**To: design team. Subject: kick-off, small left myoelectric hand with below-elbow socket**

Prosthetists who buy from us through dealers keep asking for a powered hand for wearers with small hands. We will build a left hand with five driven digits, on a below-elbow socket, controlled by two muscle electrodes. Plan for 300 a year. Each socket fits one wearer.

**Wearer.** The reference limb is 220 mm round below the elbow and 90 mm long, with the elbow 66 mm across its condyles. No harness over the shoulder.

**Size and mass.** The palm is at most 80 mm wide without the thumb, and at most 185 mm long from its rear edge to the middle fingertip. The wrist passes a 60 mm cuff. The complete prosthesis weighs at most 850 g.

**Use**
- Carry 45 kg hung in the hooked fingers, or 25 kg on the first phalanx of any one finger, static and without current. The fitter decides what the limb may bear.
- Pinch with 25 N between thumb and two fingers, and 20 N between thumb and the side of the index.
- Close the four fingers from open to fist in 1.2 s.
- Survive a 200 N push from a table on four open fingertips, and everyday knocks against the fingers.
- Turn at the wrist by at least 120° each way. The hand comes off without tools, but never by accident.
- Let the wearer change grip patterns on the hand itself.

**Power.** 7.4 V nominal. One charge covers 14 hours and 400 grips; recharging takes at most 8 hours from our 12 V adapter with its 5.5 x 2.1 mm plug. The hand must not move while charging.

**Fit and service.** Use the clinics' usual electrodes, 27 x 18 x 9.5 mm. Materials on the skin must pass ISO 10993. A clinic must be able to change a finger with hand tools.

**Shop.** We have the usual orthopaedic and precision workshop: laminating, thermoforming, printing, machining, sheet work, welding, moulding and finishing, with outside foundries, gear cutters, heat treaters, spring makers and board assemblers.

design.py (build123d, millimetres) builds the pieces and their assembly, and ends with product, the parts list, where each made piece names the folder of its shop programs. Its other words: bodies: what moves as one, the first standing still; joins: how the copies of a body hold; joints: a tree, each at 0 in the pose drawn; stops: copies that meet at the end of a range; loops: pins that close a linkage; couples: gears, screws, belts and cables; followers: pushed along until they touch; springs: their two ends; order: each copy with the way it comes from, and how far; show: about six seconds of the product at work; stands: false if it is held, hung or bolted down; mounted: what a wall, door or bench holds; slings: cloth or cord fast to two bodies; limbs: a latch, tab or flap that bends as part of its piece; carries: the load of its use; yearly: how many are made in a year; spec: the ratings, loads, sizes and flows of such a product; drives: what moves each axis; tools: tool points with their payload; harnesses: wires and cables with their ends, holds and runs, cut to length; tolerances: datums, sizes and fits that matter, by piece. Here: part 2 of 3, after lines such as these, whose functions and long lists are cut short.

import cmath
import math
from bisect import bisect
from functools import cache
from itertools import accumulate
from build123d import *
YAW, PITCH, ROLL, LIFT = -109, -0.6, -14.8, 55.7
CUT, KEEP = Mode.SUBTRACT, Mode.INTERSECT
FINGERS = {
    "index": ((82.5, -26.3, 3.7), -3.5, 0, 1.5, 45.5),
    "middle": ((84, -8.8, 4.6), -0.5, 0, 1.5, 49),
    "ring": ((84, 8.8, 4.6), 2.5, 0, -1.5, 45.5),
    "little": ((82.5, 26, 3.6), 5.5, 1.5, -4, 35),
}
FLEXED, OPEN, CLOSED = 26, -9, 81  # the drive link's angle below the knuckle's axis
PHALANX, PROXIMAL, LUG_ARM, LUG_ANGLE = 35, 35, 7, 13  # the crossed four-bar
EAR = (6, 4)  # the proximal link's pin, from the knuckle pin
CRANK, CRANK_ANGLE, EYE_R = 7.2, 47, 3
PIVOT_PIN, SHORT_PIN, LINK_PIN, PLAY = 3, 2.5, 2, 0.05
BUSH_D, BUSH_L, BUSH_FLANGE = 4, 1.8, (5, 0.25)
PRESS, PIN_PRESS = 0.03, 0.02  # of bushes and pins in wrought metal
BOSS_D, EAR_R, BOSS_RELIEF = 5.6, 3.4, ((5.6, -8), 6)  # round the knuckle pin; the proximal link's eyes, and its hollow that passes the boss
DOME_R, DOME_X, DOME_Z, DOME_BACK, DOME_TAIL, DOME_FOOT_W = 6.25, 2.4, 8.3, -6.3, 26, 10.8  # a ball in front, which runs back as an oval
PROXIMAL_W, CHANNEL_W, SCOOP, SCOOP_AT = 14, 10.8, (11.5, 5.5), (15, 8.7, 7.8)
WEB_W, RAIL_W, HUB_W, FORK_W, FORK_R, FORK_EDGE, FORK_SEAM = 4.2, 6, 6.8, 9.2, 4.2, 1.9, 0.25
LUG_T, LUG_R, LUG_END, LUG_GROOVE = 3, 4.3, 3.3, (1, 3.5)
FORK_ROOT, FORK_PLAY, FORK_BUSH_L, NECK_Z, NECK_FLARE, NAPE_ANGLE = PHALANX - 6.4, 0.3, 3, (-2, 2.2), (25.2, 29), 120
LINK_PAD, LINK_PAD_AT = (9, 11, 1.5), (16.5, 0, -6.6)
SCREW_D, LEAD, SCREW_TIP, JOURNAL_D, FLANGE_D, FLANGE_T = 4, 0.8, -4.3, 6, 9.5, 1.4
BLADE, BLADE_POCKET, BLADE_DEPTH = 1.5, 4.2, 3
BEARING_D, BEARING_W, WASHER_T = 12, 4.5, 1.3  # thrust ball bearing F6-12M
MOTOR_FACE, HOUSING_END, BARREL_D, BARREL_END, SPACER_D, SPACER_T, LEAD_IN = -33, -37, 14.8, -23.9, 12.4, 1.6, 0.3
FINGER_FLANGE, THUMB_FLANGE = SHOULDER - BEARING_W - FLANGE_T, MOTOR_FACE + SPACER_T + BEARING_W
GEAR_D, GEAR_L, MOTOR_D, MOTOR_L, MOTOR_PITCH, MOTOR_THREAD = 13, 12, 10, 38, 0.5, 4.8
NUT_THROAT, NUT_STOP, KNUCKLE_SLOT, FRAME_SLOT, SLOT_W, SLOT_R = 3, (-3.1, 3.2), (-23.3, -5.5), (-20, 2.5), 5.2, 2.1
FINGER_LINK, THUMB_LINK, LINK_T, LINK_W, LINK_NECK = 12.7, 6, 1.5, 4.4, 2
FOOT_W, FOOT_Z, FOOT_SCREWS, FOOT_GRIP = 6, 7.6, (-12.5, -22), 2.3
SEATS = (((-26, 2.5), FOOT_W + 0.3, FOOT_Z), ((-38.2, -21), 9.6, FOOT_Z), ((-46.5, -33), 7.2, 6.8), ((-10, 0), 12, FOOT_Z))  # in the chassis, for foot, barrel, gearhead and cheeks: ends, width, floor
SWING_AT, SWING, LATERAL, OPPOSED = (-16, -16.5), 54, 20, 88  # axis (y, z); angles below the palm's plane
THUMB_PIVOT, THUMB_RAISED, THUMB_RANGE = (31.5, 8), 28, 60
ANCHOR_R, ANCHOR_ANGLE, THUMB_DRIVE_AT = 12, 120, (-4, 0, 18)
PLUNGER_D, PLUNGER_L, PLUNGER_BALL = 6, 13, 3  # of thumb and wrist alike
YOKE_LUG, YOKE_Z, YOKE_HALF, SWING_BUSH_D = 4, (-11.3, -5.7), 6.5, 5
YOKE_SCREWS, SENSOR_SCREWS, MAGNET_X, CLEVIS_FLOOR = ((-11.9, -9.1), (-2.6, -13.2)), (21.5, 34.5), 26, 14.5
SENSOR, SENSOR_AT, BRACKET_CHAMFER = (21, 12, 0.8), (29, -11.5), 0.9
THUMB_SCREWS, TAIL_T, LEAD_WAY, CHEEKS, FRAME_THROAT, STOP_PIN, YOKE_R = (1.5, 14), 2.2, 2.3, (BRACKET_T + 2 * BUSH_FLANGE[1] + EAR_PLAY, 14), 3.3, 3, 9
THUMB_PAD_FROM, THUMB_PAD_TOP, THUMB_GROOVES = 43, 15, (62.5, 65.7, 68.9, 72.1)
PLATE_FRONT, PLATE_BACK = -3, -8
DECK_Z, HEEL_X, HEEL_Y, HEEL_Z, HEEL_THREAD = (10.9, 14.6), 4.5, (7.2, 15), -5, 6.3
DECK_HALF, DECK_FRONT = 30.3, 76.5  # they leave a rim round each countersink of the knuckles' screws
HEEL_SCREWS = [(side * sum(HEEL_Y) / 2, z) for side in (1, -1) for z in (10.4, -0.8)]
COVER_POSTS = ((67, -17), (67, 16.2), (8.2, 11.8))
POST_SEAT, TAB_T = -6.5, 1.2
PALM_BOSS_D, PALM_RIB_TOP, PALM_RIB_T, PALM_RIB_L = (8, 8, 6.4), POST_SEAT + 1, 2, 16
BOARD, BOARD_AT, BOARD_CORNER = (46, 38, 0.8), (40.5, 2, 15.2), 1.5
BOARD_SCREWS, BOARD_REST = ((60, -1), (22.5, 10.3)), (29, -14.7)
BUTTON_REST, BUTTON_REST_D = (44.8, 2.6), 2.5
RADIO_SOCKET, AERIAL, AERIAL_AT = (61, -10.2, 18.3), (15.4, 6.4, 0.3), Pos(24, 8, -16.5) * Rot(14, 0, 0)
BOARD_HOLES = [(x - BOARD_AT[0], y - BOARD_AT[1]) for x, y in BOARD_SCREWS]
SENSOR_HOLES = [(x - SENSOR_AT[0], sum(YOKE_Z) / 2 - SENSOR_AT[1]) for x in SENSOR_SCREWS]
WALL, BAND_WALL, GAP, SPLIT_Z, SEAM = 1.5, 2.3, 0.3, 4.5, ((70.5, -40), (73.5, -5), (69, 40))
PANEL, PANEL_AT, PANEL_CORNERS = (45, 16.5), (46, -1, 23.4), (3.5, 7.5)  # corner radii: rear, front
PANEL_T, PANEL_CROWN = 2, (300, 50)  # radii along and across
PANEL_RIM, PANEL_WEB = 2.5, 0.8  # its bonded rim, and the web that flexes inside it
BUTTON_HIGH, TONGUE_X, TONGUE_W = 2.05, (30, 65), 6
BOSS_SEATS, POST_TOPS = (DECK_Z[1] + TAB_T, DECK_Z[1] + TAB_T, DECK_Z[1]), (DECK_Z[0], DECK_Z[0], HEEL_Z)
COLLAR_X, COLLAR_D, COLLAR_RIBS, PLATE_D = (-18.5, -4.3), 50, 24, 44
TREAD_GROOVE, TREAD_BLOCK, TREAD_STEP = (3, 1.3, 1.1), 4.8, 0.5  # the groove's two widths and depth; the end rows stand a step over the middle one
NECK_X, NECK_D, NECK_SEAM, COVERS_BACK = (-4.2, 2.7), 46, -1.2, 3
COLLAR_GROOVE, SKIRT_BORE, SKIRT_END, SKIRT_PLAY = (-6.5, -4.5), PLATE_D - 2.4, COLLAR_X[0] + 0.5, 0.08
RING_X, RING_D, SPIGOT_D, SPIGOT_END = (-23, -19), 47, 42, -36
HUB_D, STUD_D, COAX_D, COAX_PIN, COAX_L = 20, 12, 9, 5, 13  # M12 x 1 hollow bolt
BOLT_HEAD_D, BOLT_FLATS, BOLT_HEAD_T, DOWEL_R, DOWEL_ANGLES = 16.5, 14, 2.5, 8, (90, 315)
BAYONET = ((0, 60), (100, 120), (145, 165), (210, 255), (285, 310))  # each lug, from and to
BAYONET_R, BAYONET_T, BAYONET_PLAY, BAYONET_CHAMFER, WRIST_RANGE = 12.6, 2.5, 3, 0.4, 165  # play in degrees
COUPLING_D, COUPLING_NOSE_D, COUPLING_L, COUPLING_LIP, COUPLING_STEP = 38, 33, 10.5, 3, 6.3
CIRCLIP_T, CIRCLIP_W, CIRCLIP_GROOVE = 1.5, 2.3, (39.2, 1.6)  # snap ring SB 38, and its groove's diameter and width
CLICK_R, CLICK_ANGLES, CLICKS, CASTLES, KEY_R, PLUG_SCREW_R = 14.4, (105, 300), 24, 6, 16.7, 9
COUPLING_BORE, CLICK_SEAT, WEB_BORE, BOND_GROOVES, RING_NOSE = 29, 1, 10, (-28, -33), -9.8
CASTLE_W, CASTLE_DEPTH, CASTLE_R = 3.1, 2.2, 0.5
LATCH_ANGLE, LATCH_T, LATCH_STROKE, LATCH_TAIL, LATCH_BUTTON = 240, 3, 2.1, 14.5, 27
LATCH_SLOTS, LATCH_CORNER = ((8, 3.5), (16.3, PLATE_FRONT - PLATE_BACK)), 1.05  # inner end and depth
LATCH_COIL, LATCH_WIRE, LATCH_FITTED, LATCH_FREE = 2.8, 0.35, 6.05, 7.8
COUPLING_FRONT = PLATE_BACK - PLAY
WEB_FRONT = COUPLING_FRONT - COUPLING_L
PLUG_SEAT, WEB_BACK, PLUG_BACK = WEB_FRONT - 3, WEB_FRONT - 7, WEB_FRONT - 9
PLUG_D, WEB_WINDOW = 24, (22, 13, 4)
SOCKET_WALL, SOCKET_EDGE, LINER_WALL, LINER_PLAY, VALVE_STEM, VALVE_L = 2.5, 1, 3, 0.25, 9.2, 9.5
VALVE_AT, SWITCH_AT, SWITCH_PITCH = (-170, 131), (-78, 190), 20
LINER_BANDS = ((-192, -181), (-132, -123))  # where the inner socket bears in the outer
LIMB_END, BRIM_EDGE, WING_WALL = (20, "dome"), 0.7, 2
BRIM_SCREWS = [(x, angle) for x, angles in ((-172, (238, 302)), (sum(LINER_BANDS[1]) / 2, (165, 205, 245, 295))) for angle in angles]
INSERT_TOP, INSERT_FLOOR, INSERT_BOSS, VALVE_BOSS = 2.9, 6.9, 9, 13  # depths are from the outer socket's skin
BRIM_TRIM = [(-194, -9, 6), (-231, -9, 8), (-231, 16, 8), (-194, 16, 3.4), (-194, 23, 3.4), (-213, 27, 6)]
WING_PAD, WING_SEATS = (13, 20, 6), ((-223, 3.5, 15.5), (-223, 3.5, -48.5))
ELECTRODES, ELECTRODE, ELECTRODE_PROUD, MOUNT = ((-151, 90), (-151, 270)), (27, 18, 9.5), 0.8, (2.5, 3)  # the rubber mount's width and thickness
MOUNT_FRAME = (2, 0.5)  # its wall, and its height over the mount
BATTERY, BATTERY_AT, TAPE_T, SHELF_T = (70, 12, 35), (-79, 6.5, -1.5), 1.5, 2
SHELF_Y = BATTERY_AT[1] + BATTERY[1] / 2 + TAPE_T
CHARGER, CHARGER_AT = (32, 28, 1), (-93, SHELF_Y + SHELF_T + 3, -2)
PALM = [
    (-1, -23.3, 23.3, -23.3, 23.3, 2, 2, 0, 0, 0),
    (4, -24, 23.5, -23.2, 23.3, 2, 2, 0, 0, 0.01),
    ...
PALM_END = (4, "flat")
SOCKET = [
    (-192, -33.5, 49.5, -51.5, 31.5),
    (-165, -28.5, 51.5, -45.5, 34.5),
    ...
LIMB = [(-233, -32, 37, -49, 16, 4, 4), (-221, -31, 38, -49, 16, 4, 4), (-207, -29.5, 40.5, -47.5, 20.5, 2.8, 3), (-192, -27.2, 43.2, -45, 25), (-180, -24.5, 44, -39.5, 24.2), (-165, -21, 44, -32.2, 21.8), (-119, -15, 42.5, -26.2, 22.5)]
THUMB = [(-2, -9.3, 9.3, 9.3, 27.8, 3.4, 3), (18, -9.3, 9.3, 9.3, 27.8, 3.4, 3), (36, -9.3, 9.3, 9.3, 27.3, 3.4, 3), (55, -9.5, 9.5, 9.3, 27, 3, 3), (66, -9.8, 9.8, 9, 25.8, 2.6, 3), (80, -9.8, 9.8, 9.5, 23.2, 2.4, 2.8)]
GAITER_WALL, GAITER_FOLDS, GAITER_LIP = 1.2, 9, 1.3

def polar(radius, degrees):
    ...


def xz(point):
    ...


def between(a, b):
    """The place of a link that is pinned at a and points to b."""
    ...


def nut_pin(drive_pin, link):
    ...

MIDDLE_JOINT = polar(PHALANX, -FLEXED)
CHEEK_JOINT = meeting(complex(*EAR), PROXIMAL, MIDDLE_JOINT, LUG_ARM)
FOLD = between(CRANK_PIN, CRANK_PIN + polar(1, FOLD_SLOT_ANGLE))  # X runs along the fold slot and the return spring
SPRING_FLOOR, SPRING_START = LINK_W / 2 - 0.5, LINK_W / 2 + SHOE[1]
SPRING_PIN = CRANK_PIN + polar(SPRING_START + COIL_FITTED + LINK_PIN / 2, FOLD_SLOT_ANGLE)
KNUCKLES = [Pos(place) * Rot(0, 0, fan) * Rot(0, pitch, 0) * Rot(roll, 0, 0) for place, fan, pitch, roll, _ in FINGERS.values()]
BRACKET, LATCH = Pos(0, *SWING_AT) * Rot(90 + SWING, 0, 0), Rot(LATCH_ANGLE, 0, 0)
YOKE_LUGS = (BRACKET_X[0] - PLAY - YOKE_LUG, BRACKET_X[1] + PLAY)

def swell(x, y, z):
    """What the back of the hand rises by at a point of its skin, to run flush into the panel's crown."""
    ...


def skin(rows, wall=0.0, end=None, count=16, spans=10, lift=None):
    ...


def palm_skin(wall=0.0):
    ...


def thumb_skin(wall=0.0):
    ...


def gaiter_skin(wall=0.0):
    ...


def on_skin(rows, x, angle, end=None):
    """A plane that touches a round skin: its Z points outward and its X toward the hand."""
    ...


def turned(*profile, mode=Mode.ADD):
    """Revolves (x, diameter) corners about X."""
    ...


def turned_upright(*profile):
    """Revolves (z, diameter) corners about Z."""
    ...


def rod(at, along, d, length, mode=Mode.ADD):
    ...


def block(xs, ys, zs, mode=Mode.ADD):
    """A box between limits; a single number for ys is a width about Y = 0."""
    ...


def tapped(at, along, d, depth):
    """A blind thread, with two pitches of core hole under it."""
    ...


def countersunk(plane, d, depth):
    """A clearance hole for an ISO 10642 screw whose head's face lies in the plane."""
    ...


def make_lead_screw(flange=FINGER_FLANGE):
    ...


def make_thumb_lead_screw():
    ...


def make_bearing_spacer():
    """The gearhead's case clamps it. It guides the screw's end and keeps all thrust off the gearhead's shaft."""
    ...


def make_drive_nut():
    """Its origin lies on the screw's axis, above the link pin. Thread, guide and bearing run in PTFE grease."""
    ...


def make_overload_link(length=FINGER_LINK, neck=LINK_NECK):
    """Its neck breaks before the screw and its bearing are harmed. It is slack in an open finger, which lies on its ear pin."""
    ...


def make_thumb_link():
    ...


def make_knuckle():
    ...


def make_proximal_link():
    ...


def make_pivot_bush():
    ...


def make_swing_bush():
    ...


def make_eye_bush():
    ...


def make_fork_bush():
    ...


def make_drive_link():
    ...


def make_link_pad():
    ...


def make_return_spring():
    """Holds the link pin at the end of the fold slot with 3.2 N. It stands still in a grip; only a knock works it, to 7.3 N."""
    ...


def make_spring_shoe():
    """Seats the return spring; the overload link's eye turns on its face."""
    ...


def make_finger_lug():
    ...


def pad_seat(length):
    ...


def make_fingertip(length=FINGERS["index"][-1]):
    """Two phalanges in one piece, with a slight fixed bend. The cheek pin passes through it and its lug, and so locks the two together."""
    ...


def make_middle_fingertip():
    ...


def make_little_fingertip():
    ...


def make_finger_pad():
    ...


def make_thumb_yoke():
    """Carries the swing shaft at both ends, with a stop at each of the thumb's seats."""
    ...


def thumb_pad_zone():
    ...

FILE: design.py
def make_thumb_shell():
    """It sits on the frame's barrel, is screwed to its spine, and stays clear of the gearmotor all round."""
    start, _, axis = THUMB_DRIVE_AT
    gear_end, motor_end, tail = start - MOTOR_FACE + GEAR_L, start - MOTOR_FACE + MOTOR_L, THUMB[0][0] - 1
    with BuildPart() as shell:
        add(thumb_skin())
        add(thumb_pad_zone(), mode=CUT)
        with BuildSketch(Plane.XZ):  # only the tail reaches back under the gaiter
            Polygon((tail, 0), (20, 0), (20, axis - 1), (14, axis + 1), (tail, axis + 6), align=None)
        extrude(amount=12, both=True, mode=CUT)
        for d, to in ((BARREL_D + GAP, start - HOUSING_END), (GEAR_D + 1, gear_end + 0.5), (MOTOR_D + 1.5, motor_end + 0.7)):
            rod((tail, 0, axis), (1, 0, 0), d, to - tail, CUT)
        block((tail, 30.5), FOOT_W + 0.5, (axis, axis + FOOT_Z), CUT)
        with BuildSketch(Plane.XY.offset(axis - LEAD_WAY / 2)) as channel:  # the motor's leads come back along its side
            Polygon((gear_end + 2, 0), (motor_end - 1, 0), (motor_end - 1, -4), (motor_end + 7, -4), (motor_end + 7, 8.3), (gear_end + 2, 8.3), align=None)
            fillet(channel.vertices().group_by(Axis.X)[-1], 5)
        extrude(amount=LEAD_WAY, mode=CUT)
        block((gear_end + 2, gear_end + 14), (0, 7.8), (axis, axis + 5.5), CUT)
        with BuildSketch(Plane.YZ.offset(tail)):  # and pass the barrel in a corner
            with Locations(Pos(0, axis) * Rot(0, 0, 47)):
                SlotCenterPoint((6, 0), (8.6, 0), LEAD_WAY)
        extrude(amount=gear_end + 9 - tail, mode=CUT)
        for x in THUMB_SCREWS:
            rod((x, 0, axis), (0, 0, 1), 2.7, 12, CUT)
    return shell.part


def thumb_pad_skin():
    with BuildPart() as grooves:
        for x in THUMB_GROOVES:
            block((x - 0.7, x + 0.7), 24, (5, THUMB_PAD_TOP - 1))
        add(thumb_skin(0.7), mode=CUT)
    with BuildPart() as grooved:
        add(thumb_skin())
        add(grooves.part, mode=CUT)
    return grooved.part


def make_thumb_pad():
    with BuildPart() as pad:
        add(thumb_pad_skin())
        add(thumb_pad_zone(), mode=KEEP)
    return pad.part


def gaiter_seat():
    return BRACKET.inverse() * palm_skin(WALL + 0.1 + GAITER_WALL)


def gaiter_lip():
    """Buttons in behind the edge of the palm's opening."""
    return gaiter_skin(-GAITER_LIP) & (BRACKET.inverse() * palm_skin(WALL + 0.1))


def make_gaiter():
    """Bellows from the palm's opening to the thumb."""
    with BuildPart() as gaiter:
        add(gaiter_skin())
        add(gaiter_lip())
        add(gaiter_skin(GAITER_WALL), mode=CUT)
        add(gaiter_seat(), mode=CUT)
    return gaiter.part


# Palm
DECK_NOSE = [(60, DECK_HALF), (74.5, DECK_HALF), (DECK_FRONT, 12)]
DECK = [(PLATE_FRONT, -HEEL_Y[1]), (4, -HEEL_Y[1]), (12, -19), (34, -19), (48, -28.5), *((x, -y) for x, y in DECK_NOSE), *DECK_NOSE[::-1], (48, 26), (34, 17), (12, HEEL_Y[1]), (PLATE_FRONT, HEEL_Y[1])]
DECK_WINDOW = [(-10, -HEEL_Y[0]), (17, -HEEL_Y[0]), (17, 3), (7, 3), (HEEL_X - 1, HEEL_Y[0]), (-10, HEEL_Y[0])]  # for the leads
# A rib runs from each leg of the heel between two motors, at full depth and then tapering out
RIB_X = (11.5, 43)
RIBS = [
    [(PLATE_FRONT, -16.5), (RIB_X[1], -16.5), (RIB_X[1], -13.8), (HEEL_X, -13.8), (HEEL_X, -HEEL_Y[0]), (PLATE_FRONT, -HEEL_Y[0])],
    [(PLATE_FRONT, HEEL_Y[0]), (HEEL_X, HEEL_Y[0]), (12, 11.1), (RIB_X[1], 13.2), (RIB_X[1], 15.9), (12, 13.8), (9, HEEL_Y[1]), (PLATE_FRONT, HEEL_Y[1])],
]


def make_chassis():
    """The four knuckles lie in seats under it and the board stands on it."""
    with BuildPart() as chassis:
        with BuildSketch(Plane.XY.offset(HEEL_Z)) as ribs:
            for outline in RIBS:
                Polygon(*outline, align=None)
            fillet(ribs.vertices().filter_by(lambda v: v.X == 12 or (v.X, v.Y) == RIBS[0][3]), 3.1)
        extrude(amount=DECK_Z[0] - HEEL_Z)
        with BuildSketch(Plane.XZ):
            Polygon((RIB_X[0], HEEL_Z), (RIB_X[1], HEEL_Z), (RIB_X[1], DECK_Z[0]), align=None)
        extrude(amount=20, both=True, mode=CUT)
        block((PLATE_FRONT, 80), 70, DECK_Z)
        with BuildSketch(Plane.XY.offset(HEEL_Z)) as deck:
            Polygon(*DECK, align=None)
            Polygon(*DECK_WINDOW, align=None, mode=CUT)
            fillet(deck.vertices().filter_by(lambda v: v.X > 0), 4)
        extrude(amount=DECK_Z[1] - HEEL_Z, mode=KEEP)
        for x, y in BOARD_SCREWS:
            rod((x, y, DECK_Z[0]), (0, 0, 1), 4.5, BOARD_AT[2] - DECK_Z[0])
            rod((x, y, 0), (0, 0, 1), 2, 20, CUT)
        rod((*BOARD_REST, DECK_Z[0]), (0, 0, 1), 3, BOARD_AT[2] - DECK_Z[0])  # under the motors' plugs
        rod((*BUTTON_REST, DECK_Z[1]), (0, 0, 1), BUTTON_REST_D, BOARD_AT[2] - DECK_Z[1])  # beside the button, between the board's tracks
        for knuckle in KNUCKLES:
            for (back, front), width, floor in SEATS:
                with BuildSketch(Plane(knuckle * Pos((back + front) / 2, 0, floor))):
                    RectangleRounded(front - back, width, SLOT_R)
                extrude(amount=-5, mode=CUT)
            for x in FOOT_SCREWS:
                countersunk(Plane(knuckle * Pos(x, 0, FOOT_Z + FOOT_GRIP)), 2.5, 5)
        for x, y in COVER_POSTS:
            rod((x, y, HEEL_Z), (0, 0, 1), 2.2, 20, CUT)
        for place in HEEL_SCREWS:
            tapped((PLATE_FRONT, *place), (1, 0, 0), 4, HEEL_THREAD)
    return chassis.part


def cover_region(front):
    """What lies behind the knuckle band's seam, or ahead of it, above the covers' split."""
    far = 95 if front else COVERS_BACK
    with BuildPart() as region:
        with BuildSketch(Plane.XY.offset(SPLIT_Z)):
            with BuildLine():
                seam = ThreePointArc(*[(x + GAP * front, y) for x, y in SEAM])
                Polyline(seam @ 1, (far, 40), (far, -40), seam @ 0)
            make_face()
        extrude(amount=30)
    return region.part


def knuckle_windows(back, play=0.4):
    for knuckle in KNUCKLES:
        ahead = Plane(knuckle).x_dir
        with BuildSketch(Plane((knuckle * Pos(back, 0, DOME_Z)).position, Vector(0, 0, 1).cross(ahead), ahead)) as window:
            with Locations((0, -15)):
                SlotCenterToCenter(30, 2 * (DOME_R + play), rotation=90)
        extrude(window.sketch, amount=12, dir=ahead, mode=CUT)
        add(knuckle * Solid.make_cylinder(BOSS_D / 2 + 0.5, PROXIMAL_W + 1, Plane.XZ.offset(-(PROXIMAL_W + 1) / 2)), mode=CUT)


def panel_outline(margin=0.0):
    with BuildSketch(mode=Mode.PRIVATE) as outline:
        Rectangle(PANEL[0] + 2 * margin, PANEL[1] + 2 * margin)
        for end, radius in zip((0, -1), PANEL_CORNERS):
            fillet(outline.vertices().group_by(Axis.X)[end], radius + margin)
    return outline.sketch


def make_back_cover():
    x, y, z = PANEL_AT
    with BuildPart() as room:
        add(palm_skin(WALL))
        for post, seat in zip(COVER_POSTS, BOSS_SEATS):  # bosses
            rod((*post, seat), (0, 0, 1), 6, 12, CUT)
    with BuildPart() as cover:
        add(skin(PALM, end=PALM_END, count=48, spans=44, lift=swell))
        add(room.part, mode=CUT)
        add(cover_region(False), mode=KEEP)
        extrude(Plane(PANEL_AT) * panel_outline(0.15), amount=3, mode=CUT)
        with BuildSketch(Plane((TONGUE_X[1], y, z))):  # a tongue under the panel presses the button
            Rectangle(TONGUE_X[1] - TONGUE_X[0] + 0.8, TONGUE_W + 1.6, align=(Align.MAX, Align.CENTER))
            Rectangle(TONGUE_X[1] - TONGUE_X[0], TONGUE_W, align=(Align.MAX, Align.CENTER), mode=CUT)
        extrude(amount=-4, mode=CUT)
        rod(PANEL_AT, (0, 0, -1), 3, z - BOARD_AT[2] - BOARD[2] - BUTTON_HIGH)
        for post, seat in zip(COVER_POSTS, BOSS_SEATS):
            rod((*post, seat), (0, 0, 1), 3, 3.6, CUT)
    return cover.part


def make_knuckle_band():
    with BuildPart() as room:
        add(palm_skin(BAND_WALL))
        for _, y in COVER_POSTS[:2]:  # ribs
            block((74, 81), (y - 1.7, y + 1.7), (DECK_Z[1], 25), CUT)
    with BuildPart() as band:
        add(palm_skin())
        add(room.part, mode=CUT)
        add(cover_region(True), mode=KEEP)
        for x, y in COVER_POSTS[:2]:  # tabs that the cover screws clamp
            block((x, 75), (y - 3, y + 3), (DECK_Z[1], DECK_Z[1] + TAB_T))
            with BuildSketch(Plane.XZ.offset(-y)):
                Polygon((x + 3.4, DECK_Z[1]), (74, DECK_Z[1]), (74, 17.8), (x + 3.4, 17), align=None)
            extrude(amount=1.7, both=True)
            rod((x, y, DECK_Z[1]), (0, 0, 1), 6, TAB_T)
            rod((x, y, 10), (0, 0, 1), 2.4, 6, CUT)
        knuckle_windows(DOME_BACK - 0.4, 0.2)
    return band.part


def make_palm_cover():
    with BuildPart() as room:
        add(palm_skin(WALL))
        for post, d in zip(COVER_POSTS, PALM_BOSS_D):
            rod((*post, PALM_RIB_TOP), (0, 0, -1), d, 30, CUT)
        for x, y in COVER_POSTS[:2]:  # ribs lead the grip's pressure to the posts
            block((x - PALM_RIB_L, x), (y - PALM_RIB_T / 2, y + PALM_RIB_T / 2), (-30, PALM_RIB_TOP), CUT)
        block((x - PALM_RIB_T / 2, x + PALM_RIB_T / 2), 80, (-30, PALM_RIB_TOP), CUT)
        with BuildSketch(Plane(AERIAL_AT)):  # a flat for the aerial in the hollow of the palm, away from metal
            RectangleRounded(AERIAL[0] + 1, AERIAL[1] + 1, 1)
        extrude(amount=-6, mode=CUT)
    with BuildPart() as seam:  # the knuckle band's seam goes on round the palm
        with BuildSketch(Plane.XY.offset(SPLIT_Z)):
            SlotArc(Edge.make_three_point_arc(*[(x + GAP / 2, y) for x, y in SEAM]), 0.5)
        extrude(amount=30, dir=(0, 0, -1))
        add(palm_skin(0.4), mode=CUT)
    with BuildPart() as cover:
        add(palm_skin())
        add(room.part, mode=CUT)
        split(bisect_by=Plane.XY.offset(SPLIT_Z - GAP), keep=Keep.BOTTOM)
        split(bisect_by=Plane.YZ.offset(COVERS_BACK))
        add(seam.part, mode=CUT)
        add(BRACKET * gaiter_skin(), mode=CUT)
        knuckle_windows(-8.6)
        for post, seat, top in zip(COVER_POSTS, BOSS_SEATS, POST_TOPS):
            rod((*post, POST_SEAT), (0, 0, 1), 5.2, top - POST_SEAT)
            rod((*post, -30), (0, 0, 1), 2.4, 45, CUT)
            rod((*post, POST_SEAT + seat - BOSS_SEATS[0]), (0, 0, -1), 4.2, 30, CUT)
    return cover.part


def palm_pad_skin():
    with BuildPart() as pad:
        with BuildSketch(Plane.XY.offset(-6)) as outline:
            Polygon((22, 6), (51, 3), (51, -24), (63, -24), (63, 23), (22, 20), align=None)
            fillet(outline.vertices(), 5)
        extrude(amount=-25)
        add(palm_skin(-1.2), mode=KEEP)
    return pad.part


def make_palm_pad():
    with BuildPart() as pad:
        add(palm_pad_skin())
        add(palm_skin(), mode=CUT)
    return pad.part


def crowned(outline, height):
    """A pad that is crowned both ways."""
    along, across = PANEL_CROWN
    with BuildPart() as pad:
        extrude(outline, amount=height + 1)
        with BuildSketch(Plane.XY.offset(height - along)):
            with Locations((along - across, 0)):
                Circle(across)
        revolve(axis=Axis((0, 0, height - along), (0, 1, 0)), mode=KEEP)
    return pad.part


def make_button_panel():
    """A rubber key, 60 Shore A. Its middle lies on the cover's tongue, and a thin web spans the tongue's slit."""
    with BuildSketch() as groove:
        add(panel_outline(-PANEL_RIM))
        SlotOverall(2 * (PANEL_AT[0] - TONGUE_X[0]), TONGUE_W, mode=CUT)
    with BuildPart() as panel:
        add(crowned(panel_outline(), PANEL_T))
        add(crowned(groove.sketch, PANEL_T - PANEL_WEB), mode=CUT)
    return panel.part


def make_main_board():
    with BuildPart() as board:
        with BuildSketch():
            RectangleRounded(*BOARD[:2], BOARD_CORNER)
            with Locations(*BOARD_HOLES):
                Circle(1.1, mode=CUT)
        extrude(amount=BOARD[2])
    return board.part

def make_sensor_board():
    with BuildPart() as board:
        with BuildSketch():
            RectangleRounded(*SENSOR[:2], BOARD_CORNER)
            with Locations(*SENSOR_HOLES):
                Circle(1.1, mode=CUT)
        extrude(amount=SENSOR[2])
    return board.part


# Wrist
PLUNGERS, DOWELS = [xz(polar(CLICK_R, angle)) for angle in CLICK_ANGLES], [xz(polar(DOWEL_R, angle)) for angle in DOWEL_ANGLES]


def make_wrist_plate():
    with BuildPart() as plate:
        back, front = COLLAR_GROOVE
        turned((PLATE_FRONT, STUD_D), (PLATE_FRONT, PLATE_D), (SKIRT_END + 0.3, PLATE_D), (SKIRT_END, PLATE_D - 0.6), (SKIRT_END, SKIRT_BORE), (PLATE_BACK, SKIRT_BORE), (PLATE_BACK, STUD_D))
        turned((front, PLATE_D), (front, PLATE_D - 1.2), (back, PLATE_D - 1.2), (back, PLATE_D), mode=CUT)  # groove for the collar's bead
        for places, d in ((HEEL_SCREWS, 4), (YOKE_SCREWS, 3)):
            for place in places:
                countersunk(Plane((PLATE_BACK + 0.1, *place), z_dir=(-1, 0, 0)), d, 6)
        for places, d in ((PLUNGERS, PLUNGER_D), (DOWELS, LINK_PIN - PIN_PRESS)):
            for place in places:
                rod((PLATE_BACK, *place), (1, 0, 0), d, 6, CUT)
        for start, depth in LATCH_SLOTS:
            with BuildSketch(Plane.YZ.offset(PLATE_FRONT)):
                with Locations(Rot(0, 0, LATCH_ANGLE) * Pos(start, 0)):
                    RectangleRounded(20, LATCH_T + 0.2, LATCH_CORNER, align=(Align.MIN, Align.CENTER))
            extrude(amount=-depth, mode=CUT)
    return plate.part


def make_wrist_latch():
    """Slides along Y. Its tooth meets the lamination ring's lug at either end of the wrist's turn, and passes inside it when the button is pressed."""
    front, back, floor = PLATE_FRONT - 0.1, PLATE_BACK + 0.1, PLATE_FRONT - LATCH_SLOTS[0][1] + 0.1
    tip, inner, outer, step = RING_NOSE + 0.2, COUPLING_D / 2, SKIRT_BORE / 2 - 0.06, NECK_X[0] - 0.2
    with BuildPart() as latch:
        with BuildSketch():
            Polygon((front, LATCH_TAIL), (front, outer + 0.8), (step, outer + 0.8), (step, LATCH_BUTTON), (back, LATCH_BUTTON), (back, outer), (tip, outer), (tip, inner), (floor, inner), (floor, LATCH_TAIL), align=None)
        extrude(amount=LATCH_T / 2, both=True)
        fillet(latch.edges().filter_by(Axis.Z).group_by(Axis.Y)[-1], 1)
    return latch.part


def make_latch_spring():
    return make_ring(LATCH_COIL - 2 * LATCH_WIRE, LATCH_COIL, LATCH_FITTED)


def make_neck_ring():
    (back, front), seat = NECK_X, PLATE_D + 0.1
    with BuildPart() as ring:
        turned((back, seat), (back, NECK_D), (front - 0.4, NECK_D), (front, NECK_D - 0.8), (front, PLATE_D - 1.4), (PLATE_FRONT, PLATE_D - 1.4), (PLATE_FRONT, seat))
        turned((NECK_SEAM - 0.6, NECK_D), (NECK_SEAM, NECK_D - 1), (NECK_SEAM + 0.6, NECK_D), mode=CUT)
    return ring.part


def make_collar():
    back, front = COLLAR_X
    with BuildPart() as collar:
        turned((back, PLATE_D), (back, COLLAR_D - 2), (back + 1, COLLAR_D), (front - 1, COLLAR_D), (front, COLLAR_D - 2), (front, PLATE_D), (-4.6, PLATE_D), (-4.9, PLATE_D - 1), (-6.1, PLATE_D - 1), (-6.4, PLATE_D))
        wide, narrow, deep = TREAD_GROOVE
        near, far = back + TREAD_BLOCK, front - TREAD_BLOCK
        turned((near, COLLAR_D), (near + TREAD_STEP, COLLAR_D - 2 * TREAD_STEP), (far - TREAD_STEP, COLLAR_D - 2 * TREAD_STEP), (far, COLLAR_D), mode=CUT)
        flank = [(back, wide / 2), (near - 0.4, wide / 2), (near + 1, narrow / 2), (far - 1, narrow / 2), (far + 0.4, wide / 2), (front, wide / 2)]
        with BuildSketch(*[Plane.XY.rotated((360 * (k + 0.5) / COLLAR_RIBS, 0, 0)).offset(COLLAR_D / 2 - deep) for k in range(COLLAR_RIBS)]):  # waisted grooves between the blocks
            Polygon(*[(x, -y) for x, y in flank], *flank[::-1], align=None)
        extrude(amount=2 * deep, mode=CUT)
        block((PLATE_BACK - 0.2, front), (0, COLLAR_D), (-LATCH_T / 2 - GAP, LATCH_T / 2 + GAP), CUT)  # for the latch's button
    return collar.part


COUPLER_LUGS = COUPLING_FRONT - COUPLING_LIP - PLAY
COUPLER_BACK = COUPLER_LUGS - BAYONET_T


def sectors(radius, spans, corner):
    """Sectors of a disc between pairs of angles, with rounded outer corners."""
    with BuildSketch(mode=Mode.PRIVATE) as fan:
        for start, stop in spans:
            with BuildLine():
                rim = CenterArc((0, 0), radius, start, stop - start)
                Polyline(rim @ 1, xz(polar(radius / 2, stop)), xz(polar(radius / 2, start)), rim @ 0)
            make_face()
        fillet(fan.vertices().filter_by(lambda v: math.hypot(v.X, v.Y) > radius - 1), corner)
    return fan.sketch


def make_coupler():
    """Quick-disconnect hub. Its five unequal lugs pass the coupling ring at one angle only, and bear all round at every other; two dowels clock it."""
    with BuildPart() as coupler:
        rod((COUPLER_LUGS, 0, 0), (1, 0, 0), HUB_D - PLAY, PLATE_BACK - COUPLER_LUGS)
        with BuildSketch(Plane.YZ.offset(COUPLER_BACK)):
            add(sectors(BAYONET_R, BAYONET, 0.5))
            Circle(HUB_D / 2 - 0.4)
        extrude(amount=BAYONET_T)
        for place, d in (((0, 0), STUD_D + 0.2), *((place, LINK_PIN + PLAY) for place in DOWELS)):
            rod((COUPLER_BACK, *place), (1, 0, 0), d, PLATE_BACK - COUPLER_BACK, CUT)
    return coupler.part


def make_coupler_bolt():
    """Clamps the coupler to the wrist plate and carries the coaxial bushing."""
    back = COUPLER_BACK - BOLT_HEAD_T
    with BuildPart() as bolt:
        turned((PLATE_FRONT, COAX_D), (PLATE_FRONT, STUD_D - 1.2), (PLATE_FRONT - 0.6, STUD_D), (COUPLER_BACK, STUD_D), (COUPLER_BACK, BOLT_HEAD_D), (back, BOLT_HEAD_D), (back, COAX_D))
        block((back, PLATE_FRONT), BOLT_FLATS, (-10, 10), KEEP)
    return bolt.part


def bayonet_gaps():
    return [sectors(BAYONET_R + GAP, [(180 + start - BAYONET_PLAY, 180 + stop + BAYONET_PLAY)], 1.6).face() for start, stop in BAYONET]


def make_coupling_ring():
    """Castellated behind, with the wrist's detent seats in front."""
    step, lip = COUPLING_FRONT - COUPLING_STEP, COUPLING_FRONT - COUPLING_LIP
    with BuildPart() as ring:
        turned((COUPLING_FRONT, HUB_D + 0.6), (COUPLING_FRONT, COUPLING_NOSE_D), (step, COUPLING_NOSE_D), (step, COUPLING_D - PLAY), (WEB_FRONT + 0.5, COUPLING_D - PLAY), (WEB_FRONT, COUPLING_D - PLAY - 1), (WEB_FRONT, COUPLING_BORE), (lip, COUPLING_BORE), (lip, HUB_D), (COUPLING_FRONT - 0.3, HUB_D))
        for gap in bayonet_gaps():  # chamfered where the lugs run onto the lip
            mouth = Face(gap.outer_wire().offset_2d(BAYONET_CHAMFER))
            extrude(Plane.YZ.offset(lip) * gap, amount=COUPLING_LIP, dir=(1, 0, 0), mode=CUT)
            loft([Plane.YZ.offset(lip) * mouth, Plane.YZ.offset(lip + BAYONET_CHAMFER) * gap], ruled=True, mode=CUT)
        for k in range(CASTLES // 2):
            with BuildSketch(Plane.XZ.rotated((360 * k / CASTLES, 0, 0))):
                with Locations((WEB_FRONT, 0)):
                    RectangleRounded(2 * CASTLE_DEPTH, CASTLE_W, CASTLE_R)
            extrude(amount=COUPLING_D, both=True, mode=CUT)
        with Locations(Plane.YZ.offset(COUPLING_FRONT)):
            with PolarLocations(CLICK_R, CLICKS):
                Cone(0, CLICK_SEAT, CLICK_SEAT, align=(Align.CENTER, Align.CENTER, Align.MAX), mode=CUT)
    return ring.part


def make_lamination_ring():
    (back, front), lug, groove, pilot = RING_X, PLATE_BACK - 0.2, COUPLING_FRONT - COUPLING_STEP, SKIRT_BORE - SKIRT_PLAY
    with BuildPart() as ring:
        turned(
            (lug, COUPLING_D), (lug, pilot - 0.4), (RING_NOSE, pilot - 0.4), (RING_NOSE - 0.6, pilot), (front, pilot), (front, RING_D - 1), (front - 0.5, RING_D), (back, RING_D), (back, SPIGOT_D),
            (SPIGOT_END + 0.5, SPIGOT_D), (SPIGOT_END, SPIGOT_D - 1), (SPIGOT_END, SPIGOT_D - 5), (WEB_BACK, SPIGOT_D - 5), (WEB_BACK, WEB_BORE),
            (PLUG_SEAT, WEB_BORE), (PLUG_SEAT, PLUG_D + 0.2), (WEB_FRONT, PLUG_D + 0.2), (WEB_FRONT, COUPLING_D),
        )
        with BuildSketch(Plane.YZ.offset(WEB_BACK)):  # the coaxial plug comes out forward with its leads
            RectangleRounded(*WEB_WINDOW)
        extrude(amount=PLUG_SEAT - WEB_BACK, mode=CUT)
        rod((groove, 0, 0), (1, 0, 0), *CIRCLIP_GROOVE, CUT)  # for the retaining ring
        with BuildSketch(Plane.YZ.offset(RING_NOSE)):  # leaves the lug that stops the wrist's latch
            Circle(RING_D / 2)
            spare = 180 - WRIST_RANGE
            with Locations(Rot(0, 0, LATCH_ANGLE + 180) * Pos(LATCH_T / 2 / polar(1, spare).imag, 0)):
                Polygon((0, 0), xz(polar(RING_D, -spare)), xz(polar(RING_D, spare)), align=None, mode=CUT)
        extrude(amount=lug - RING_NOSE, mode=CUT)
        for x in BOND_GROOVES:  # key the resin
            turned((x, SPIGOT_D), (x, SPIGOT_D - 1.5), (x + 2, SPIGOT_D - 1.5), (x + 2, SPIGOT_D), mode=CUT)
        for side in (1, -1):
            rod((WEB_BACK, side * KEY_R, 0), (1, 0, 0), STOP_PIN - PIN_PRESS, WEB_FRONT - WEB_BACK, CUT)
            rod((WEB_BACK, 0, side * PLUG_SCREW_R), (1, 0, 0), 2, WEB_FRONT - WEB_BACK, CUT)
    return ring.part


# Socket
def make_outer_socket():
    panel, (x, y, z), (length, width, thick) = on_skin(SOCKET, *SWITCH_AT), CHARGER_AT, CHARGER
    rails = (x - length / 2, x + length / 2)
    with BuildPart() as room:
        add(skin(SOCKET, SOCKET_WALL))
        with BuildSketch(Plane.XZ.offset(-SHELF_Y)):  # battery shelf, with a gap above it for the leads
            Polygon((rails[0], -50), (-50, -50), (-50, 50), (-62, 50), (-62, 15), (rails[0], 15), align=None)
        extrude(amount=SHELF_T, dir=(0, 1, 0), mode=CUT)
        for edge in (z - width / 2, z + width / 2):  # the charger slides into two rails behind it
            block((rails[0], rails[1] + 2), (SHELF_Y, y + thick + 1.5), (edge - 1.3, edge + 1.3), CUT)
        block(rails, (y, y + thick + GAP), (z - width / 2 - 0.15, z + width / 2 + 0.15))
        block((SPIGOT_END - 1, 0), 60, (-30, 30), CUT)
    with BuildPart() as socket:
        add(skin(SOCKET))
        fillet(socket.faces().sort_by(Axis.X)[-1].edges(), SOCKET_EDGE)
        add(room.part, mode=CUT)
        rod((SPIGOT_END - 2, 0, 0), (1, 0, 0), SPIGOT_D + 0.4, 20, CUT)
        with BuildSketch(panel.offset(-4)):  # oval flat for the switch and the charge socket
            SlotOverall(46, 20)
        extrude(amount=4.4)
        with Locations(panel):
            block((-SWITCH_PITCH / 2 - 7.7, -SWITCH_PITCH / 2 + 11.7), 13.1, (-8, 2), CUT)  # for a 19 x 13 snap-in rocker, in a 2 mm panel
            block((-SWITCH_PITCH / 2 - 9.5, -SWITCH_PITCH / 2 + 13.5), 13.1, (-8, -1.6), CUT)
            rod((SWITCH_PITCH / 2 + 2, 0, -8), (0, 0, 1), 8 + GAP, 10, CUT)
            rod((SWITCH_PITCH / 2 + 2, 0, -8), (0, 0, 1), 13, 5.4, CUT)
        with Locations(on_skin(SOCKET, *VALVE_AT)):
            rod((0, 0, -6), (0, 0, 1), VALVE_STEM + GAP, 8, CUT)
        for place in BRIM_SCREWS:
            with Locations(on_skin(SOCKET, *place)):
                rod((0, 0, -6), (0, 0, 1), 3.2, 8, CUT)
                rod((0, 0, -GAP), (0, 0, 1), 6.2, 2, CUT)
    return socket.part


def electrode_seat(place):
    return on_skin(LIMB, *place, LIMB_END).offset(-ELECTRODE_PROUD)


def round_electrode(margin):
    return RectangleRounded(ELECTRODE[0] + 2 * margin, ELECTRODE[1] + 2 * margin, 3 + margin, mode=Mode.PRIVATE)


def wing_seats():
    return [Plane(place, (1, 0, 0), (0, 0, -math.copysign(1, place[2]))) for place in WING_SEATS]


def make_inner_socket():
    """Bears in the outer socket on two bands 60 apart. Each wing is a flat leaf that springs 4 over the elbow with 21 N, and suction keeps the skin on the electrodes."""
    brim, less = LINER_BANDS[0][0], LINER_WALL - WING_WALL
    thinned = [(x, y0 + less, y1 - less, z0 + less, z1 - less, *full) if x < brim else (x, y0, y1, z0, z1) for x, y0, y1, z0, z1, *full in LIMB]
    window, frame = round_electrode(MOUNT[0]), round_electrode(MOUNT[0] + MOUNT_FRAME[0])
    with BuildPart() as raised:
        for xs in LINER_BANDS:
            block(xs, 120, (-70, 50))
        for place, d in (*((place, INSERT_BOSS) for place in BRIM_SCREWS[:2]), (VALVE_AT, VALVE_BOSS)):
            with Locations(on_skin(SOCKET, *place)):
                rod((0, 0, 0), (0, 0, -1), d, 14)
        add(skin(SOCKET, SOCKET_WALL + LINER_PLAY), mode=KEEP)
        for place in ELECTRODES:
            seat = electrode_seat(place)
            with Locations(seat):  # a way for the lead
                block((0, 35), 10, (-8, 25), CUT)
            extrude(seat.offset(MOUNT[1] + MOUNT_FRAME[1]) * frame, amount=-9)  # backs the whole of the mount's rim
    with BuildPart() as liner:
        add(skin(thinned, -LINER_WALL, LIMB_END, 32))
        add(skin([(LIMB[0][0] - 1, *LIMB[0][1:]), *LIMB[1:]], end=LIMB_END, count=32), mode=CUT)
        with BuildSketch() as trim:
            Polygon((-240, -50), (BRIM_TRIM[0][0], -50), *[corner[:2] for corner in BRIM_TRIM], (BRIM_TRIM[-1][0], 50), (-240, 50), align=None)
            for x, y, radius in BRIM_TRIM:
                fillet(trim.vertices().sort_by_distance((x, y))[0], radius)
        extrude(amount=70, both=True, mode=CUT)
        skin_edges = liner.faces().filter_by(GeomType.BSPLINE).edges()
        rim = liner.faces().filter_by(lambda face: face.bounding_box().max.X < brim)
        fillet([edge for edge in rim.edges() if edge in skin_edges], BRIM_EDGE)
        with BuildSketch(*wing_seats()):
            SlotOverall(WING_PAD[1], WING_PAD[0], rotation=90)
        extrude(amount=-WING_WALL / 2 - GAP)
        add(raised.part - skin(LIMB, -LINER_WALL / 2, LIMB_END, 32))
        for place in ELECTRODES:
            extrude(electrode_seat(place).offset(-6) * window, amount=20, mode=CUT)
        with Locations(on_skin(SOCKET, *VALVE_AT)):
            rod((0, 0, -16), (0, 0, 1), VALVE_STEM - 1.2, 16, CUT)
        for place in BRIM_SCREWS:
            with Locations(on_skin(SOCKET, *place)):
                rod((0, 0, 0), (0, 0, -1), 4, INSERT_FLOOR, CUT)  # blind, to keep the suction, with 1 under the insert for the melt
    return liner.part


def make_wing_pad():
    """Closed-cell polyethylene foam, which gives half its thickness as the condyle passes."""
    with BuildPart() as pad:
        with BuildSketch():
            SlotOverall(WING_PAD[1], WING_PAD[0], rotation=90)
        extrude(amount=WING_PAD[2])
    return pad.part


def make_electrode_mount():
    """Seals the electrode's window and lets it follow the skin."""
    rim = round_electrode(MOUNT[0]) - round_electrode(0)
    with BuildPart() as mount:
        extrude(rim, amount=MOUNT[1])
    return mount.part


def make_charger_board():
    with BuildPart() as board:
        with BuildSketch():
            RectangleRounded(*CHARGER[:2], BOARD_CORNER)
        extrude(amount=CHARGER[2])
    return board.part


# Bought parts
def make_gearmotor():
    """Gearhead, coreless motor and Hall encoder in one case; the shaft leaves at X = 0."""
    with BuildPart() as motor:
        rod((0, 0, 0), (-1, 0, 0), MOTOR_D, MOTOR_L)
        rod((0, 0, 0), (-1, 0, 0), GEAR_D, GEAR_L)
        turned((-36, MOTOR_D), (-36, MOTOR_D - 0.5), (-35.7, MOTOR_D - 0.5), (-35.7, MOTOR_D), mode=CUT)
        rod((0, 0, 0), (-1, 0, 0), 3 + PLAY, 4, CUT)
    return motor.part


def make_gearmotor_shaft():
    with BuildPart() as shaft:
        rod((-3.95, 0, 0), (1, 0, 0), 3, 7)
        for ys in ((BLADE / 2 - 0.01, 2), (-2, 0.01 - BLADE / 2)):
            block((0, 4), ys, (-2, 2), CUT)
    return shaft.part


def make_ring(bore, outside, length):
    with BuildPart() as ring:
        turned_upright((0, bore), (0, outside), (length, outside), (length, bore))
    return ring.part


def make_retaining_ring():
    with BuildPart() as ring:
        add(make_ring(CIRCLIP_GROOVE[0] - 2 * CIRCLIP_W, CIRCLIP_GROOVE[0], CIRCLIP_T))
        block((0, COUPLING_D), 6, (0, CIRCLIP_T), CUT)
    return ring.part


def make_insert(d):
    with BuildPart() as insert:
        turned_upright((0, d), (0, d + 1), (-3, d + 1), (-3, d))
    return insert.part


def make_bearing_outer_ring():
    """The thrust bearing's housing washer, with its cage of balls."""
    with BuildPart() as ring:
        race, bore = BEARING_W - WASHER_T, JOURNAL_D + 0.2
        turned_upright((WASHER_T, bore), (WASHER_T, BEARING_D - 0.6), (race, BEARING_D - 0.6), (race, BEARING_D), (BEARING_W, BEARING_D), (BEARING_W, bore))
    return ring.part


def make_pin(d, length):
    with BuildPart() as pin:
        Cylinder(d / 2, length, align=(Align.CENTER, Align.CENTER, Align.MIN))
        chamfer(pin.edges().filter_by(GeomType.CIRCLE), d / 10)
    return pin.part


def make_hard_pin(d, length):
    """A hardened and ground pin with dimpled ends."""
    with BuildPart() as pin:
        add(make_pin(d, length))
        for z, inward in ((0, 1), (length, -1)):
            add(Solid.make_cone(d / 4, 0, d / 6, Plane((0, 0, z), z_dir=(0, 0, inward))), mode=CUT)
    return pin.part


def make_screw(kind, d, length):
    heads = {
        "cap": [(0, d), (0, 1.9 * d), (d, 1.9 * d)],
        "countersunk": [(-0.62 * d, d), (0, 2.24 * d)],
        "set": [(0, d)],
        "button": [(0, d), (0, 1.9 * d), (0.22 * d, 1.75 * d), (0.55 * d, 0.85 * d)],
    }[kind]
    top = heads[-1][0]
    with BuildPart() as screw:
        turned_upright((-length, 0), (-length, 0.78 * d), (0.11 * d - length, d), *heads, (top, 0))
        with BuildSketch(Plane.XY.offset(top)):
            RegularPolygon(0.33 * d, 6, major_radius=False)
        extrude(amount=-0.4 * d, mode=CUT)
    return screw.part


def make_ball(d):
    with BuildPart() as ball:
        Sphere(d / 2)
    return ball.part


def make_plunger(d, length, ball):
    """The threaded body of a sprung ball; its mouth is at Z = 0."""
    with BuildPart() as body:
        turned_upright((0, ball + PLAY), (0, d), (-length, d), (-length, 0), (-ball - 0.2, 0), (-ball - 0.2, ball + PLAY))
    return body.part


def make_coaxial_bushing():
    with BuildPart() as bushing:
        rod((PLATE_FRONT, 0, 0), (-1, 0, 0), COAX_D - PLAY, COAX_L)
        rod((PLATE_FRONT - 1.5, 0, 0), (-1, 0, 0), COAX_PIN + PLAY, COAX_L, CUT)
    return bushing.part


def make_coaxial_plug():
    with BuildPart() as plug:
        turned((PLATE_FRONT - 2, 0), (PLATE_FRONT - 2, COAX_PIN - 1), (PLATE_FRONT - 2.5, COAX_PIN), (WEB_FRONT, COAX_PIN), (WEB_FRONT, 10), (PLUG_SEAT + 2, 10), (PLUG_SEAT + 2, PLUG_D), (PLUG_SEAT, PLUG_D), (PLUG_SEAT, 0))
        block((PLUG_BACK, PLUG_SEAT), 18, (-5.6, 5.6))
        for side in (1, -1):
            rod((PLUG_SEAT, 0, side * PLUG_SCREW_R), (1, 0, 0), 2.2, 2, CUT)
    return plug.part


def make_battery():
    with BuildPart() as battery:
        Box(*BATTERY)
        fillet(battery.edges().filter_by(Axis.X), 3)
    return battery.part


def make_aerial():
    with BuildPart() as aerial:
        Box(*AERIAL, align=(Align.CENTER, Align.CENTER, Align.MIN))
        block((AERIAL[0] / 2 - 4, AERIAL[0] / 2), 2, (0, 1.8))  # the lead's solder joint
    return aerial.part


def make_battery_tape():
    with BuildPart() as tape:
        Box(50, TAPE_T, 25)
    return tape.part


def make_electrode():
    with BuildPart() as electrode:
        with BuildSketch():
            RectangleRounded(*ELECTRODE[:2], 3)
        extrude(amount=ELECTRODE[2])
        chamfer(electrode.edges().group_by(Axis.Z)[-1], 2)
        fillet(electrode.edges().group_by(Axis.Z)[0], 0.6)
        with GridLocations(9, 0, 3, 1):  # skin contacts
            Box(4, 12, 1)
    return electrode.part


def make_switch():
    with BuildPart() as switch:
        block((-9.5, 9.5), 12.7, (-11, 0))
        block((-10.5, 10.5), 15, (0, 2))
        with BuildSketch(Plane.XZ):
            Polygon((-8.3, 2), (8.3, 2), (8.3, 5), (-8.3, 3), align=None)
        extrude(amount=5, both=True)
        for x in (-7, 0, 7):
            block((x - 0.4, x + 0.4), 3, (-15, -11))
    return switch.part


def make_charge_socket():
    """For a 5.5 x 2.1 barrel plug."""
    with BuildPart() as jack:
        turned_upright((-13, 0), (-13, 6.5), (-8, 6.5), (-8, 8), (0, 8), (0, 10), (2, 10), (2, 5.7), (-8, 5.7), (-8, 2), (1, 2), (1, 0))
    return jack.part


def make_panel_nut():
    with BuildPart() as nut:
        with BuildSketch():
            RegularPolygon(5, 6, major_radius=False)
            Circle(4, mode=CUT)
        extrude(amount=2)
    return nut.part


def make_valve():
    with BuildPart() as valve:
        turned_upright((-VALVE_L, 0), (-VALVE_L, VALVE_STEM - 1.5), (1 - VALVE_L, VALVE_STEM), (0, VALVE_STEM), (0, 13), (4, 13), (4, 0))
        fillet(valve.edges().group_by(Axis.Z)[-1], 3)
    return valve.part


# Places
POSE = Pos(0, 0, LIFT) * Rot(0, 0, YAW) * Rot(0, PITCH, 0) * Rot(ROLL, 0, 0)
FORWARD, BACKWARD, ACROSS, DOWNWARD = Rot(0, 90, 0), Rot(0, -90, 0), Rot(-90, 0, 0), Rot(180, 0, 0)  # turn Z to +X, -X, +Y, -Z
DIGITS = [*FINGERS, "thumb"]

roots = [POSE * knuckle for knuckle in KNUCKLES]
drive_links = [root * between(0j, MIDDLE_JOINT) for root in roots]
proximals = [root * between(complex(*EAR), CHEEK_JOINT) for root in roots]
tips = [root * between(MIDDLE_JOINT, CHEEK_JOINT) * Rot(0, -LUG_ANGLE, 0) for root in roots]
pads = [tip * pad_seat(finger[-1]) for tip, finger in zip(tips, FINGERS.values())]
bracket = POSE * BRACKET
thumb = bracket * Pos(THUMB_PIVOT[0], 0, THUMB_PIVOT[1]) * Rot(0, -THUMB_RAISED, 0)
drives = [*roots, thumb * Pos(THUMB_DRIVE_AT) * Rot(0, 0, 180)]
thumb_anchor = polar(ANCHOR_R, 180 - ANCHOR_ANGLE + THUMB_RAISED) + complex(THUMB_DRIVE_AT[0], -THUMB_DRIVE_AT[2])
link_ends = [(polar(CRANK, -CRANK_ANGLE - FLEXED), FINGER_LINK)] * 4 + [(thumb_anchor, THUMB_LINK)]
nuts = [drive * Pos(nut_pin(*pull).real, 0, 0) for drive, pull in zip(drives, link_ends)]
links = [drive * between(nut_pin(*pull), pull[0]) for drive, pull in zip(drives, link_ends)]
link_eyes = [link * Pos(length, 0, 0) for link, (_, length) in zip(links, link_ends)]
folds = [link * FOLD for link in drive_links]
# The pivot bushes go in from inside: their flanges set the side play, and the joint keeps them in
bushed = [(link * Pos(x, 0, 0), CHANNEL_W / 2) for link in proximals for x in (0, PROXIMAL)] + [(thumb, CHEEKS[0] / 2)]
sensor = POSE * Pos(SENSOR_AT[0], SWING_AT[0] + YOKE_HALF + SENSOR[2], SENSOR_AT[1]) * Rot(90, 0, 0)
clicks, latch = [POSE * Pos(COUPLING_FRONT, *place) for place in PLUNGERS], POSE * LATCH
latch_spring = latch * Pos(PLATE_FRONT - LATCH_SLOTS[0][1] / 2, LATCH_TAIL - LATCH_FITTED, 0) * ACROSS
bearings = [*(root * Pos(FINGER_FLANGE + FLANGE_T, 0, 0) * FORWARD for root in roots), drives[4] * Pos(THUMB_FLANGE, 0, 0) * BACKWARD]
switch_panel = POSE * on_skin(SOCKET, *SWITCH_AT).offset(0.4).location
switch, jack = switch_panel * Pos(2 - SWITCH_PITCH / 2, 0, 0), switch_panel * Pos(2 + SWITCH_PITCH / 2, 0, 0)
valve = POSE * on_skin(SOCKET, *VALVE_AT).location
brim_screws = [POSE * on_skin(SOCKET, *place).location for place in BRIM_SCREWS]
electrodes = [POSE * electrode_seat(place).location for place in ELECTRODES]
wing_pads = [POSE * seat.location for seat in wing_seats()]


def pinned(place, length):
    return place * Pos(0, -length / 2, 0) * ACROSS


if __name__ == "__main__":
    knuckle, proximal_link, drive_link, finger_lug = make_knuckle(), make_proximal_link(), make_drive_link(), make_finger_lug()
    fingertip, finger_pad, link_pad, return_spring = make_fingertip(), make_finger_pad(), make_link_pad(), make_return_spring()
    lead_screw, bearing_spacer, drive_nut, overload_link = make_lead_screw(), make_bearing_spacer(), make_drive_nut(), make_overload_link()
    bush, eye_bush, fork_bush, swing_bush = make_pivot_bush(), make_eye_bush(), make_fork_bush(), make_swing_bush()
    gearmotor, gearmotor_shaft, electrode, electrode_mount = make_gearmotor(), make_gearmotor_shaft(), make_electrode(), make_electrode_mount()
    inner_ring, outer_ring = make_ring(JOURNAL_D, BEARING_D - 0.2, WASHER_T), make_bearing_outer_ring()
    long_pin, short_pin, link_pin = make_hard_pin(PIVOT_PIN, PROXIMAL_W), make_hard_pin(SHORT_PIN, 10), make_hard_pin(LINK_PIN, 6)
    nut_stop, dowel, key_pin, spring_shoe = make_pin(SHORT_PIN, 10), make_pin(LINK_PIN, 6), make_pin(STOP_PIN, 6), make_spring_shoe()
    foot_screw, plate_screw, brim_screw = make_screw("countersunk", 2.5, 6), make_screw("countersunk", 3, 10), make_screw("button", 3, 5)
    board_screw, cover_screw, heel_screw, thumb_screw = make_screw("cap", 2, 5), make_screw("cap", 2, 25), make_screw("countersunk", 4, 10), make_screw("button", 2.5, 6)
    cover_insert, brim_insert, wing_pad = make_insert(2), make_insert(3), make_wing_pad()

    plunger, ball = make_plunger(PLUNGER_D, PLUNGER_L, PLUNGER_BALL), make_ball(PLUNGER_BALL)
    assembly = Compound(children=[
        POSE * make_outer_socket(),  # Outer socket-1
        POSE * make_inner_socket(),  # Inner socket-1
        POSE * make_lamination_ring(),  # Lamination ring-1
        POSE * make_coupling_ring(),  # Coupling ring-1
        POSE * Pos(COUPLING_FRONT - COUPLING_STEP + PLAY, 0, 0) * FORWARD * make_retaining_ring(),  # Retaining ring-1
        *[POSE * Pos(WEB_FRONT - 4, side * KEY_R, 0) * FORWARD * key_pin for side in (1, -1)],  # Key pin
        POSE * make_coaxial_plug(),  # Coaxial plug-1
        POSE * Pos(BATTERY_AT) * make_battery(),  # Battery-1
        POSE * Pos(BATTERY_AT) * Pos(0, (BATTERY[1] + TAPE_T) / 2, 0) * make_battery_tape(),  # Battery tape-1
        switch * make_switch(),  # Power switch-1
        jack * make_charge_socket(),  # Charge socket-1
        jack * Pos(0, 0, -5) * make_panel_nut(),  # Panel nut-1
        valve * make_valve(),  # Suction valve-1
        *[place * electrode for place in electrodes],  # Electrode
        *[place * electrode_mount for place in electrodes],  # Electrode mount
        *[place * wing_pad for place in wing_pads],  # Wing pad
        POSE * Pos(CHARGER_AT) * ACROSS * make_charger_board(),  # Charger board-1
        *[place * Pos(0, 0, -GAP) * brim_screw for place in brim_screws],  # Brim screw
        *[place * Pos(0, 0, -INSERT_TOP) * brim_insert for place in brim_screws],  # Brim insert
        POSE * make_wrist_plate(),  # Wrist plate-1
        POSE * make_coupler(),  # Coupler-1
        POSE * make_coupler_bolt(),  # Coupler bolt-1
        *[POSE * Pos(PLATE_BACK - 2.5, *place) * FORWARD * dowel for place in DOWELS],  # Coupler dowel
        latch * make_wrist_latch(),  # Wrist latch-1
        latch_spring * make_latch_spring(),  # Latch spring-1
        POSE * make_neck_ring(),  # Neck ring-1
        POSE * make_coaxial_bushing(),  # Coaxial bushing-1
        latch * make_collar(),  # Collar-1
        *[place * Pos(0.35, 0, 0) * BACKWARD * plunger for place in clicks],  # Wrist plunger
        *[place * Pos(math.sqrt(PLUNGER_BALL**2 / 4 - CLICK_SEAT**2), 0, 0) * ball for place in clicks],  # Wrist plunger ball
        *[POSE * Pos(PLATE_BACK + 0.1, *place) * BACKWARD * plate_screw for place in YOKE_SCREWS],  # Plate screw
        *[POSE * Pos(PLATE_BACK + 0.1, *place) * BACKWARD * heel_screw for place in HEEL_SCREWS],  # Heel screw
        POSE * make_chassis(),  # Chassis-1
        POSE * Pos(BOARD_AT) * make_main_board(),  # Main board-1
        sensor * make_sensor_board(),  # Sensor board-1
        *[POSE * Pos(*place, BOARD_AT[2] + BOARD[2]) * board_screw for place in BOARD_SCREWS],  # Small screw
        *[sensor * Pos(*place) * DOWNWARD * board_screw for place in SENSOR_HOLES],  # Small screw
        *[POSE * Pos(PLUG_SEAT + 2, 0, side * PLUG_SCREW_R) * FORWARD * board_screw for side in (1, -1)],  # Small screw
        POSE * make_back_cover(),  # Back cover-1
        POSE * make_knuckle_band(),  # Knuckle band-1
        POSE * make_palm_cover(),  # Palm cover-1
        POSE * make_palm_pad(),  # Palm pad-1
        POSE * AERIAL_AT * make_aerial(),  # Aerial-1
        POSE * Pos(PANEL_AT) * make_button_panel(),  # Button panel-1
        *[POSE * Pos(*post, seat) * DOWNWARD * cover_insert for post, seat in zip(COVER_POSTS, BOSS_SEATS)],  # Cover insert
        *[POSE * Pos(*post, POST_SEAT + seat - BOSS_SEATS[0]) * DOWNWARD * cover_screw for post, seat in zip(COVER_POSTS, BOSS_SEATS)],  # Cover screw
        *[place * knuckle for place in roots],  # Knuckle
        *[place * Pos(x, 0, FOOT_Z + FOOT_GRIP) * foot_screw for place in roots for x in FOOT_SCREWS],  # Knuckle screw
        *[place * proximal_link for place in proximals],  # Proximal link
        *[place * drive_link for place in drive_links],  # Drive link
        *[place * Pos(LINK_PAD_AT) * link_pad for place in drive_links],  # Link pad
        *[place * Pos(SPRING_START, 0, 0) * FORWARD * return_spring for place in folds],  # Return spring
        *[place * Pos(LINK_W / 2, 0, 0) * spring_shoe for place in folds],  # Spring shoe
        *[pinned(place * Pos(SPRING_PIN.real, 0, SPRING_PIN.imag), 6) * dowel for place in drive_links],  # Seat pin
        *[place * finger_lug for place in tips],  # Finger lug
        tips[0] * fingertip,  # Fingertip-1
        tips[1] * make_middle_fingertip(),  # Middle fingertip-1
        tips[2] * fingertip,  # Fingertip-2
        tips[3] * make_little_fingertip(),  # Little fingertip-1
        *[place * finger_pad for place in pads],  # Finger pad
        *[place * Rot(0, 0, turn) * Pos(half - BUSH_FLANGE[1], 0, 0) * bush for place, half in bushed for turn in (90, -90)],  # Pivot bush
        *[place * Rot(0, 0, 90) * Pos(-HUB_W / 2, 0, 0) * eye_bush for place in drive_links],  # Eye bush
        *[place * Pos(PHALANX, 0, 0) * Rot(0, 0, turn) * Pos(-LUG_T / 2 - PLAY - FORK_BUSH_L, 0, 0) * fork_bush for place in drive_links for turn in (90, -90)],  # Fork bush
        *[pinned(place * Pos(NUT_STOP[0], 0, NUT_STOP[1]), 10) * nut_stop for place in roots],  # Nut stop
        *[pinned(place, PROXIMAL_W) * long_pin for place in roots],  # Knuckle pin
        *[pinned(place * Pos(x, 0, 0), PROXIMAL_W) * long_pin for place in proximals for x in (0, PROXIMAL)],  # Long pin
        *[pinned(place, 10) * short_pin for place in tips],  # Short pin
        pinned(thumb, PROXIMAL_W) * long_pin,  # Long pin-9
        *[place * Pos(MOTOR_FACE, 0, 0) * gearmotor for place in drives],  # Gearmotor
        *[place * Pos(MOTOR_FACE, 0, 0) * gearmotor_shaft for place in drives],  # Gearmotor shaft
        *[place * Pos(MOTOR_FACE, 0, 0) * bearing_spacer for place in drives],  # Bearing spacer
        *[place * outer_ring for place in bearings],  # Bearing outer ring
        *[place * inner_ring for place in bearings],  # Bearing inner ring
        *[place * lead_screw for place in roots],  # Lead screw
        drives[4] * make_thumb_lead_screw(),  # Thumb lead screw-1
        *[place * drive_nut for place in nuts],  # Drive nut
        *[place * overload_link for place in links[:4]],  # Overload link
        links[4] * make_thumb_link(),  # Thumb link-1
        *[pinned(place, 6) * link_pin for pair in zip(links, link_eyes) for place in pair],  # Link pin
        POSE * make_thumb_yoke(),  # Thumb yoke-1
        bracket * Pos(YOKE_LUGS[0], 0, 0) * swing_bush,  # Swing bush-1
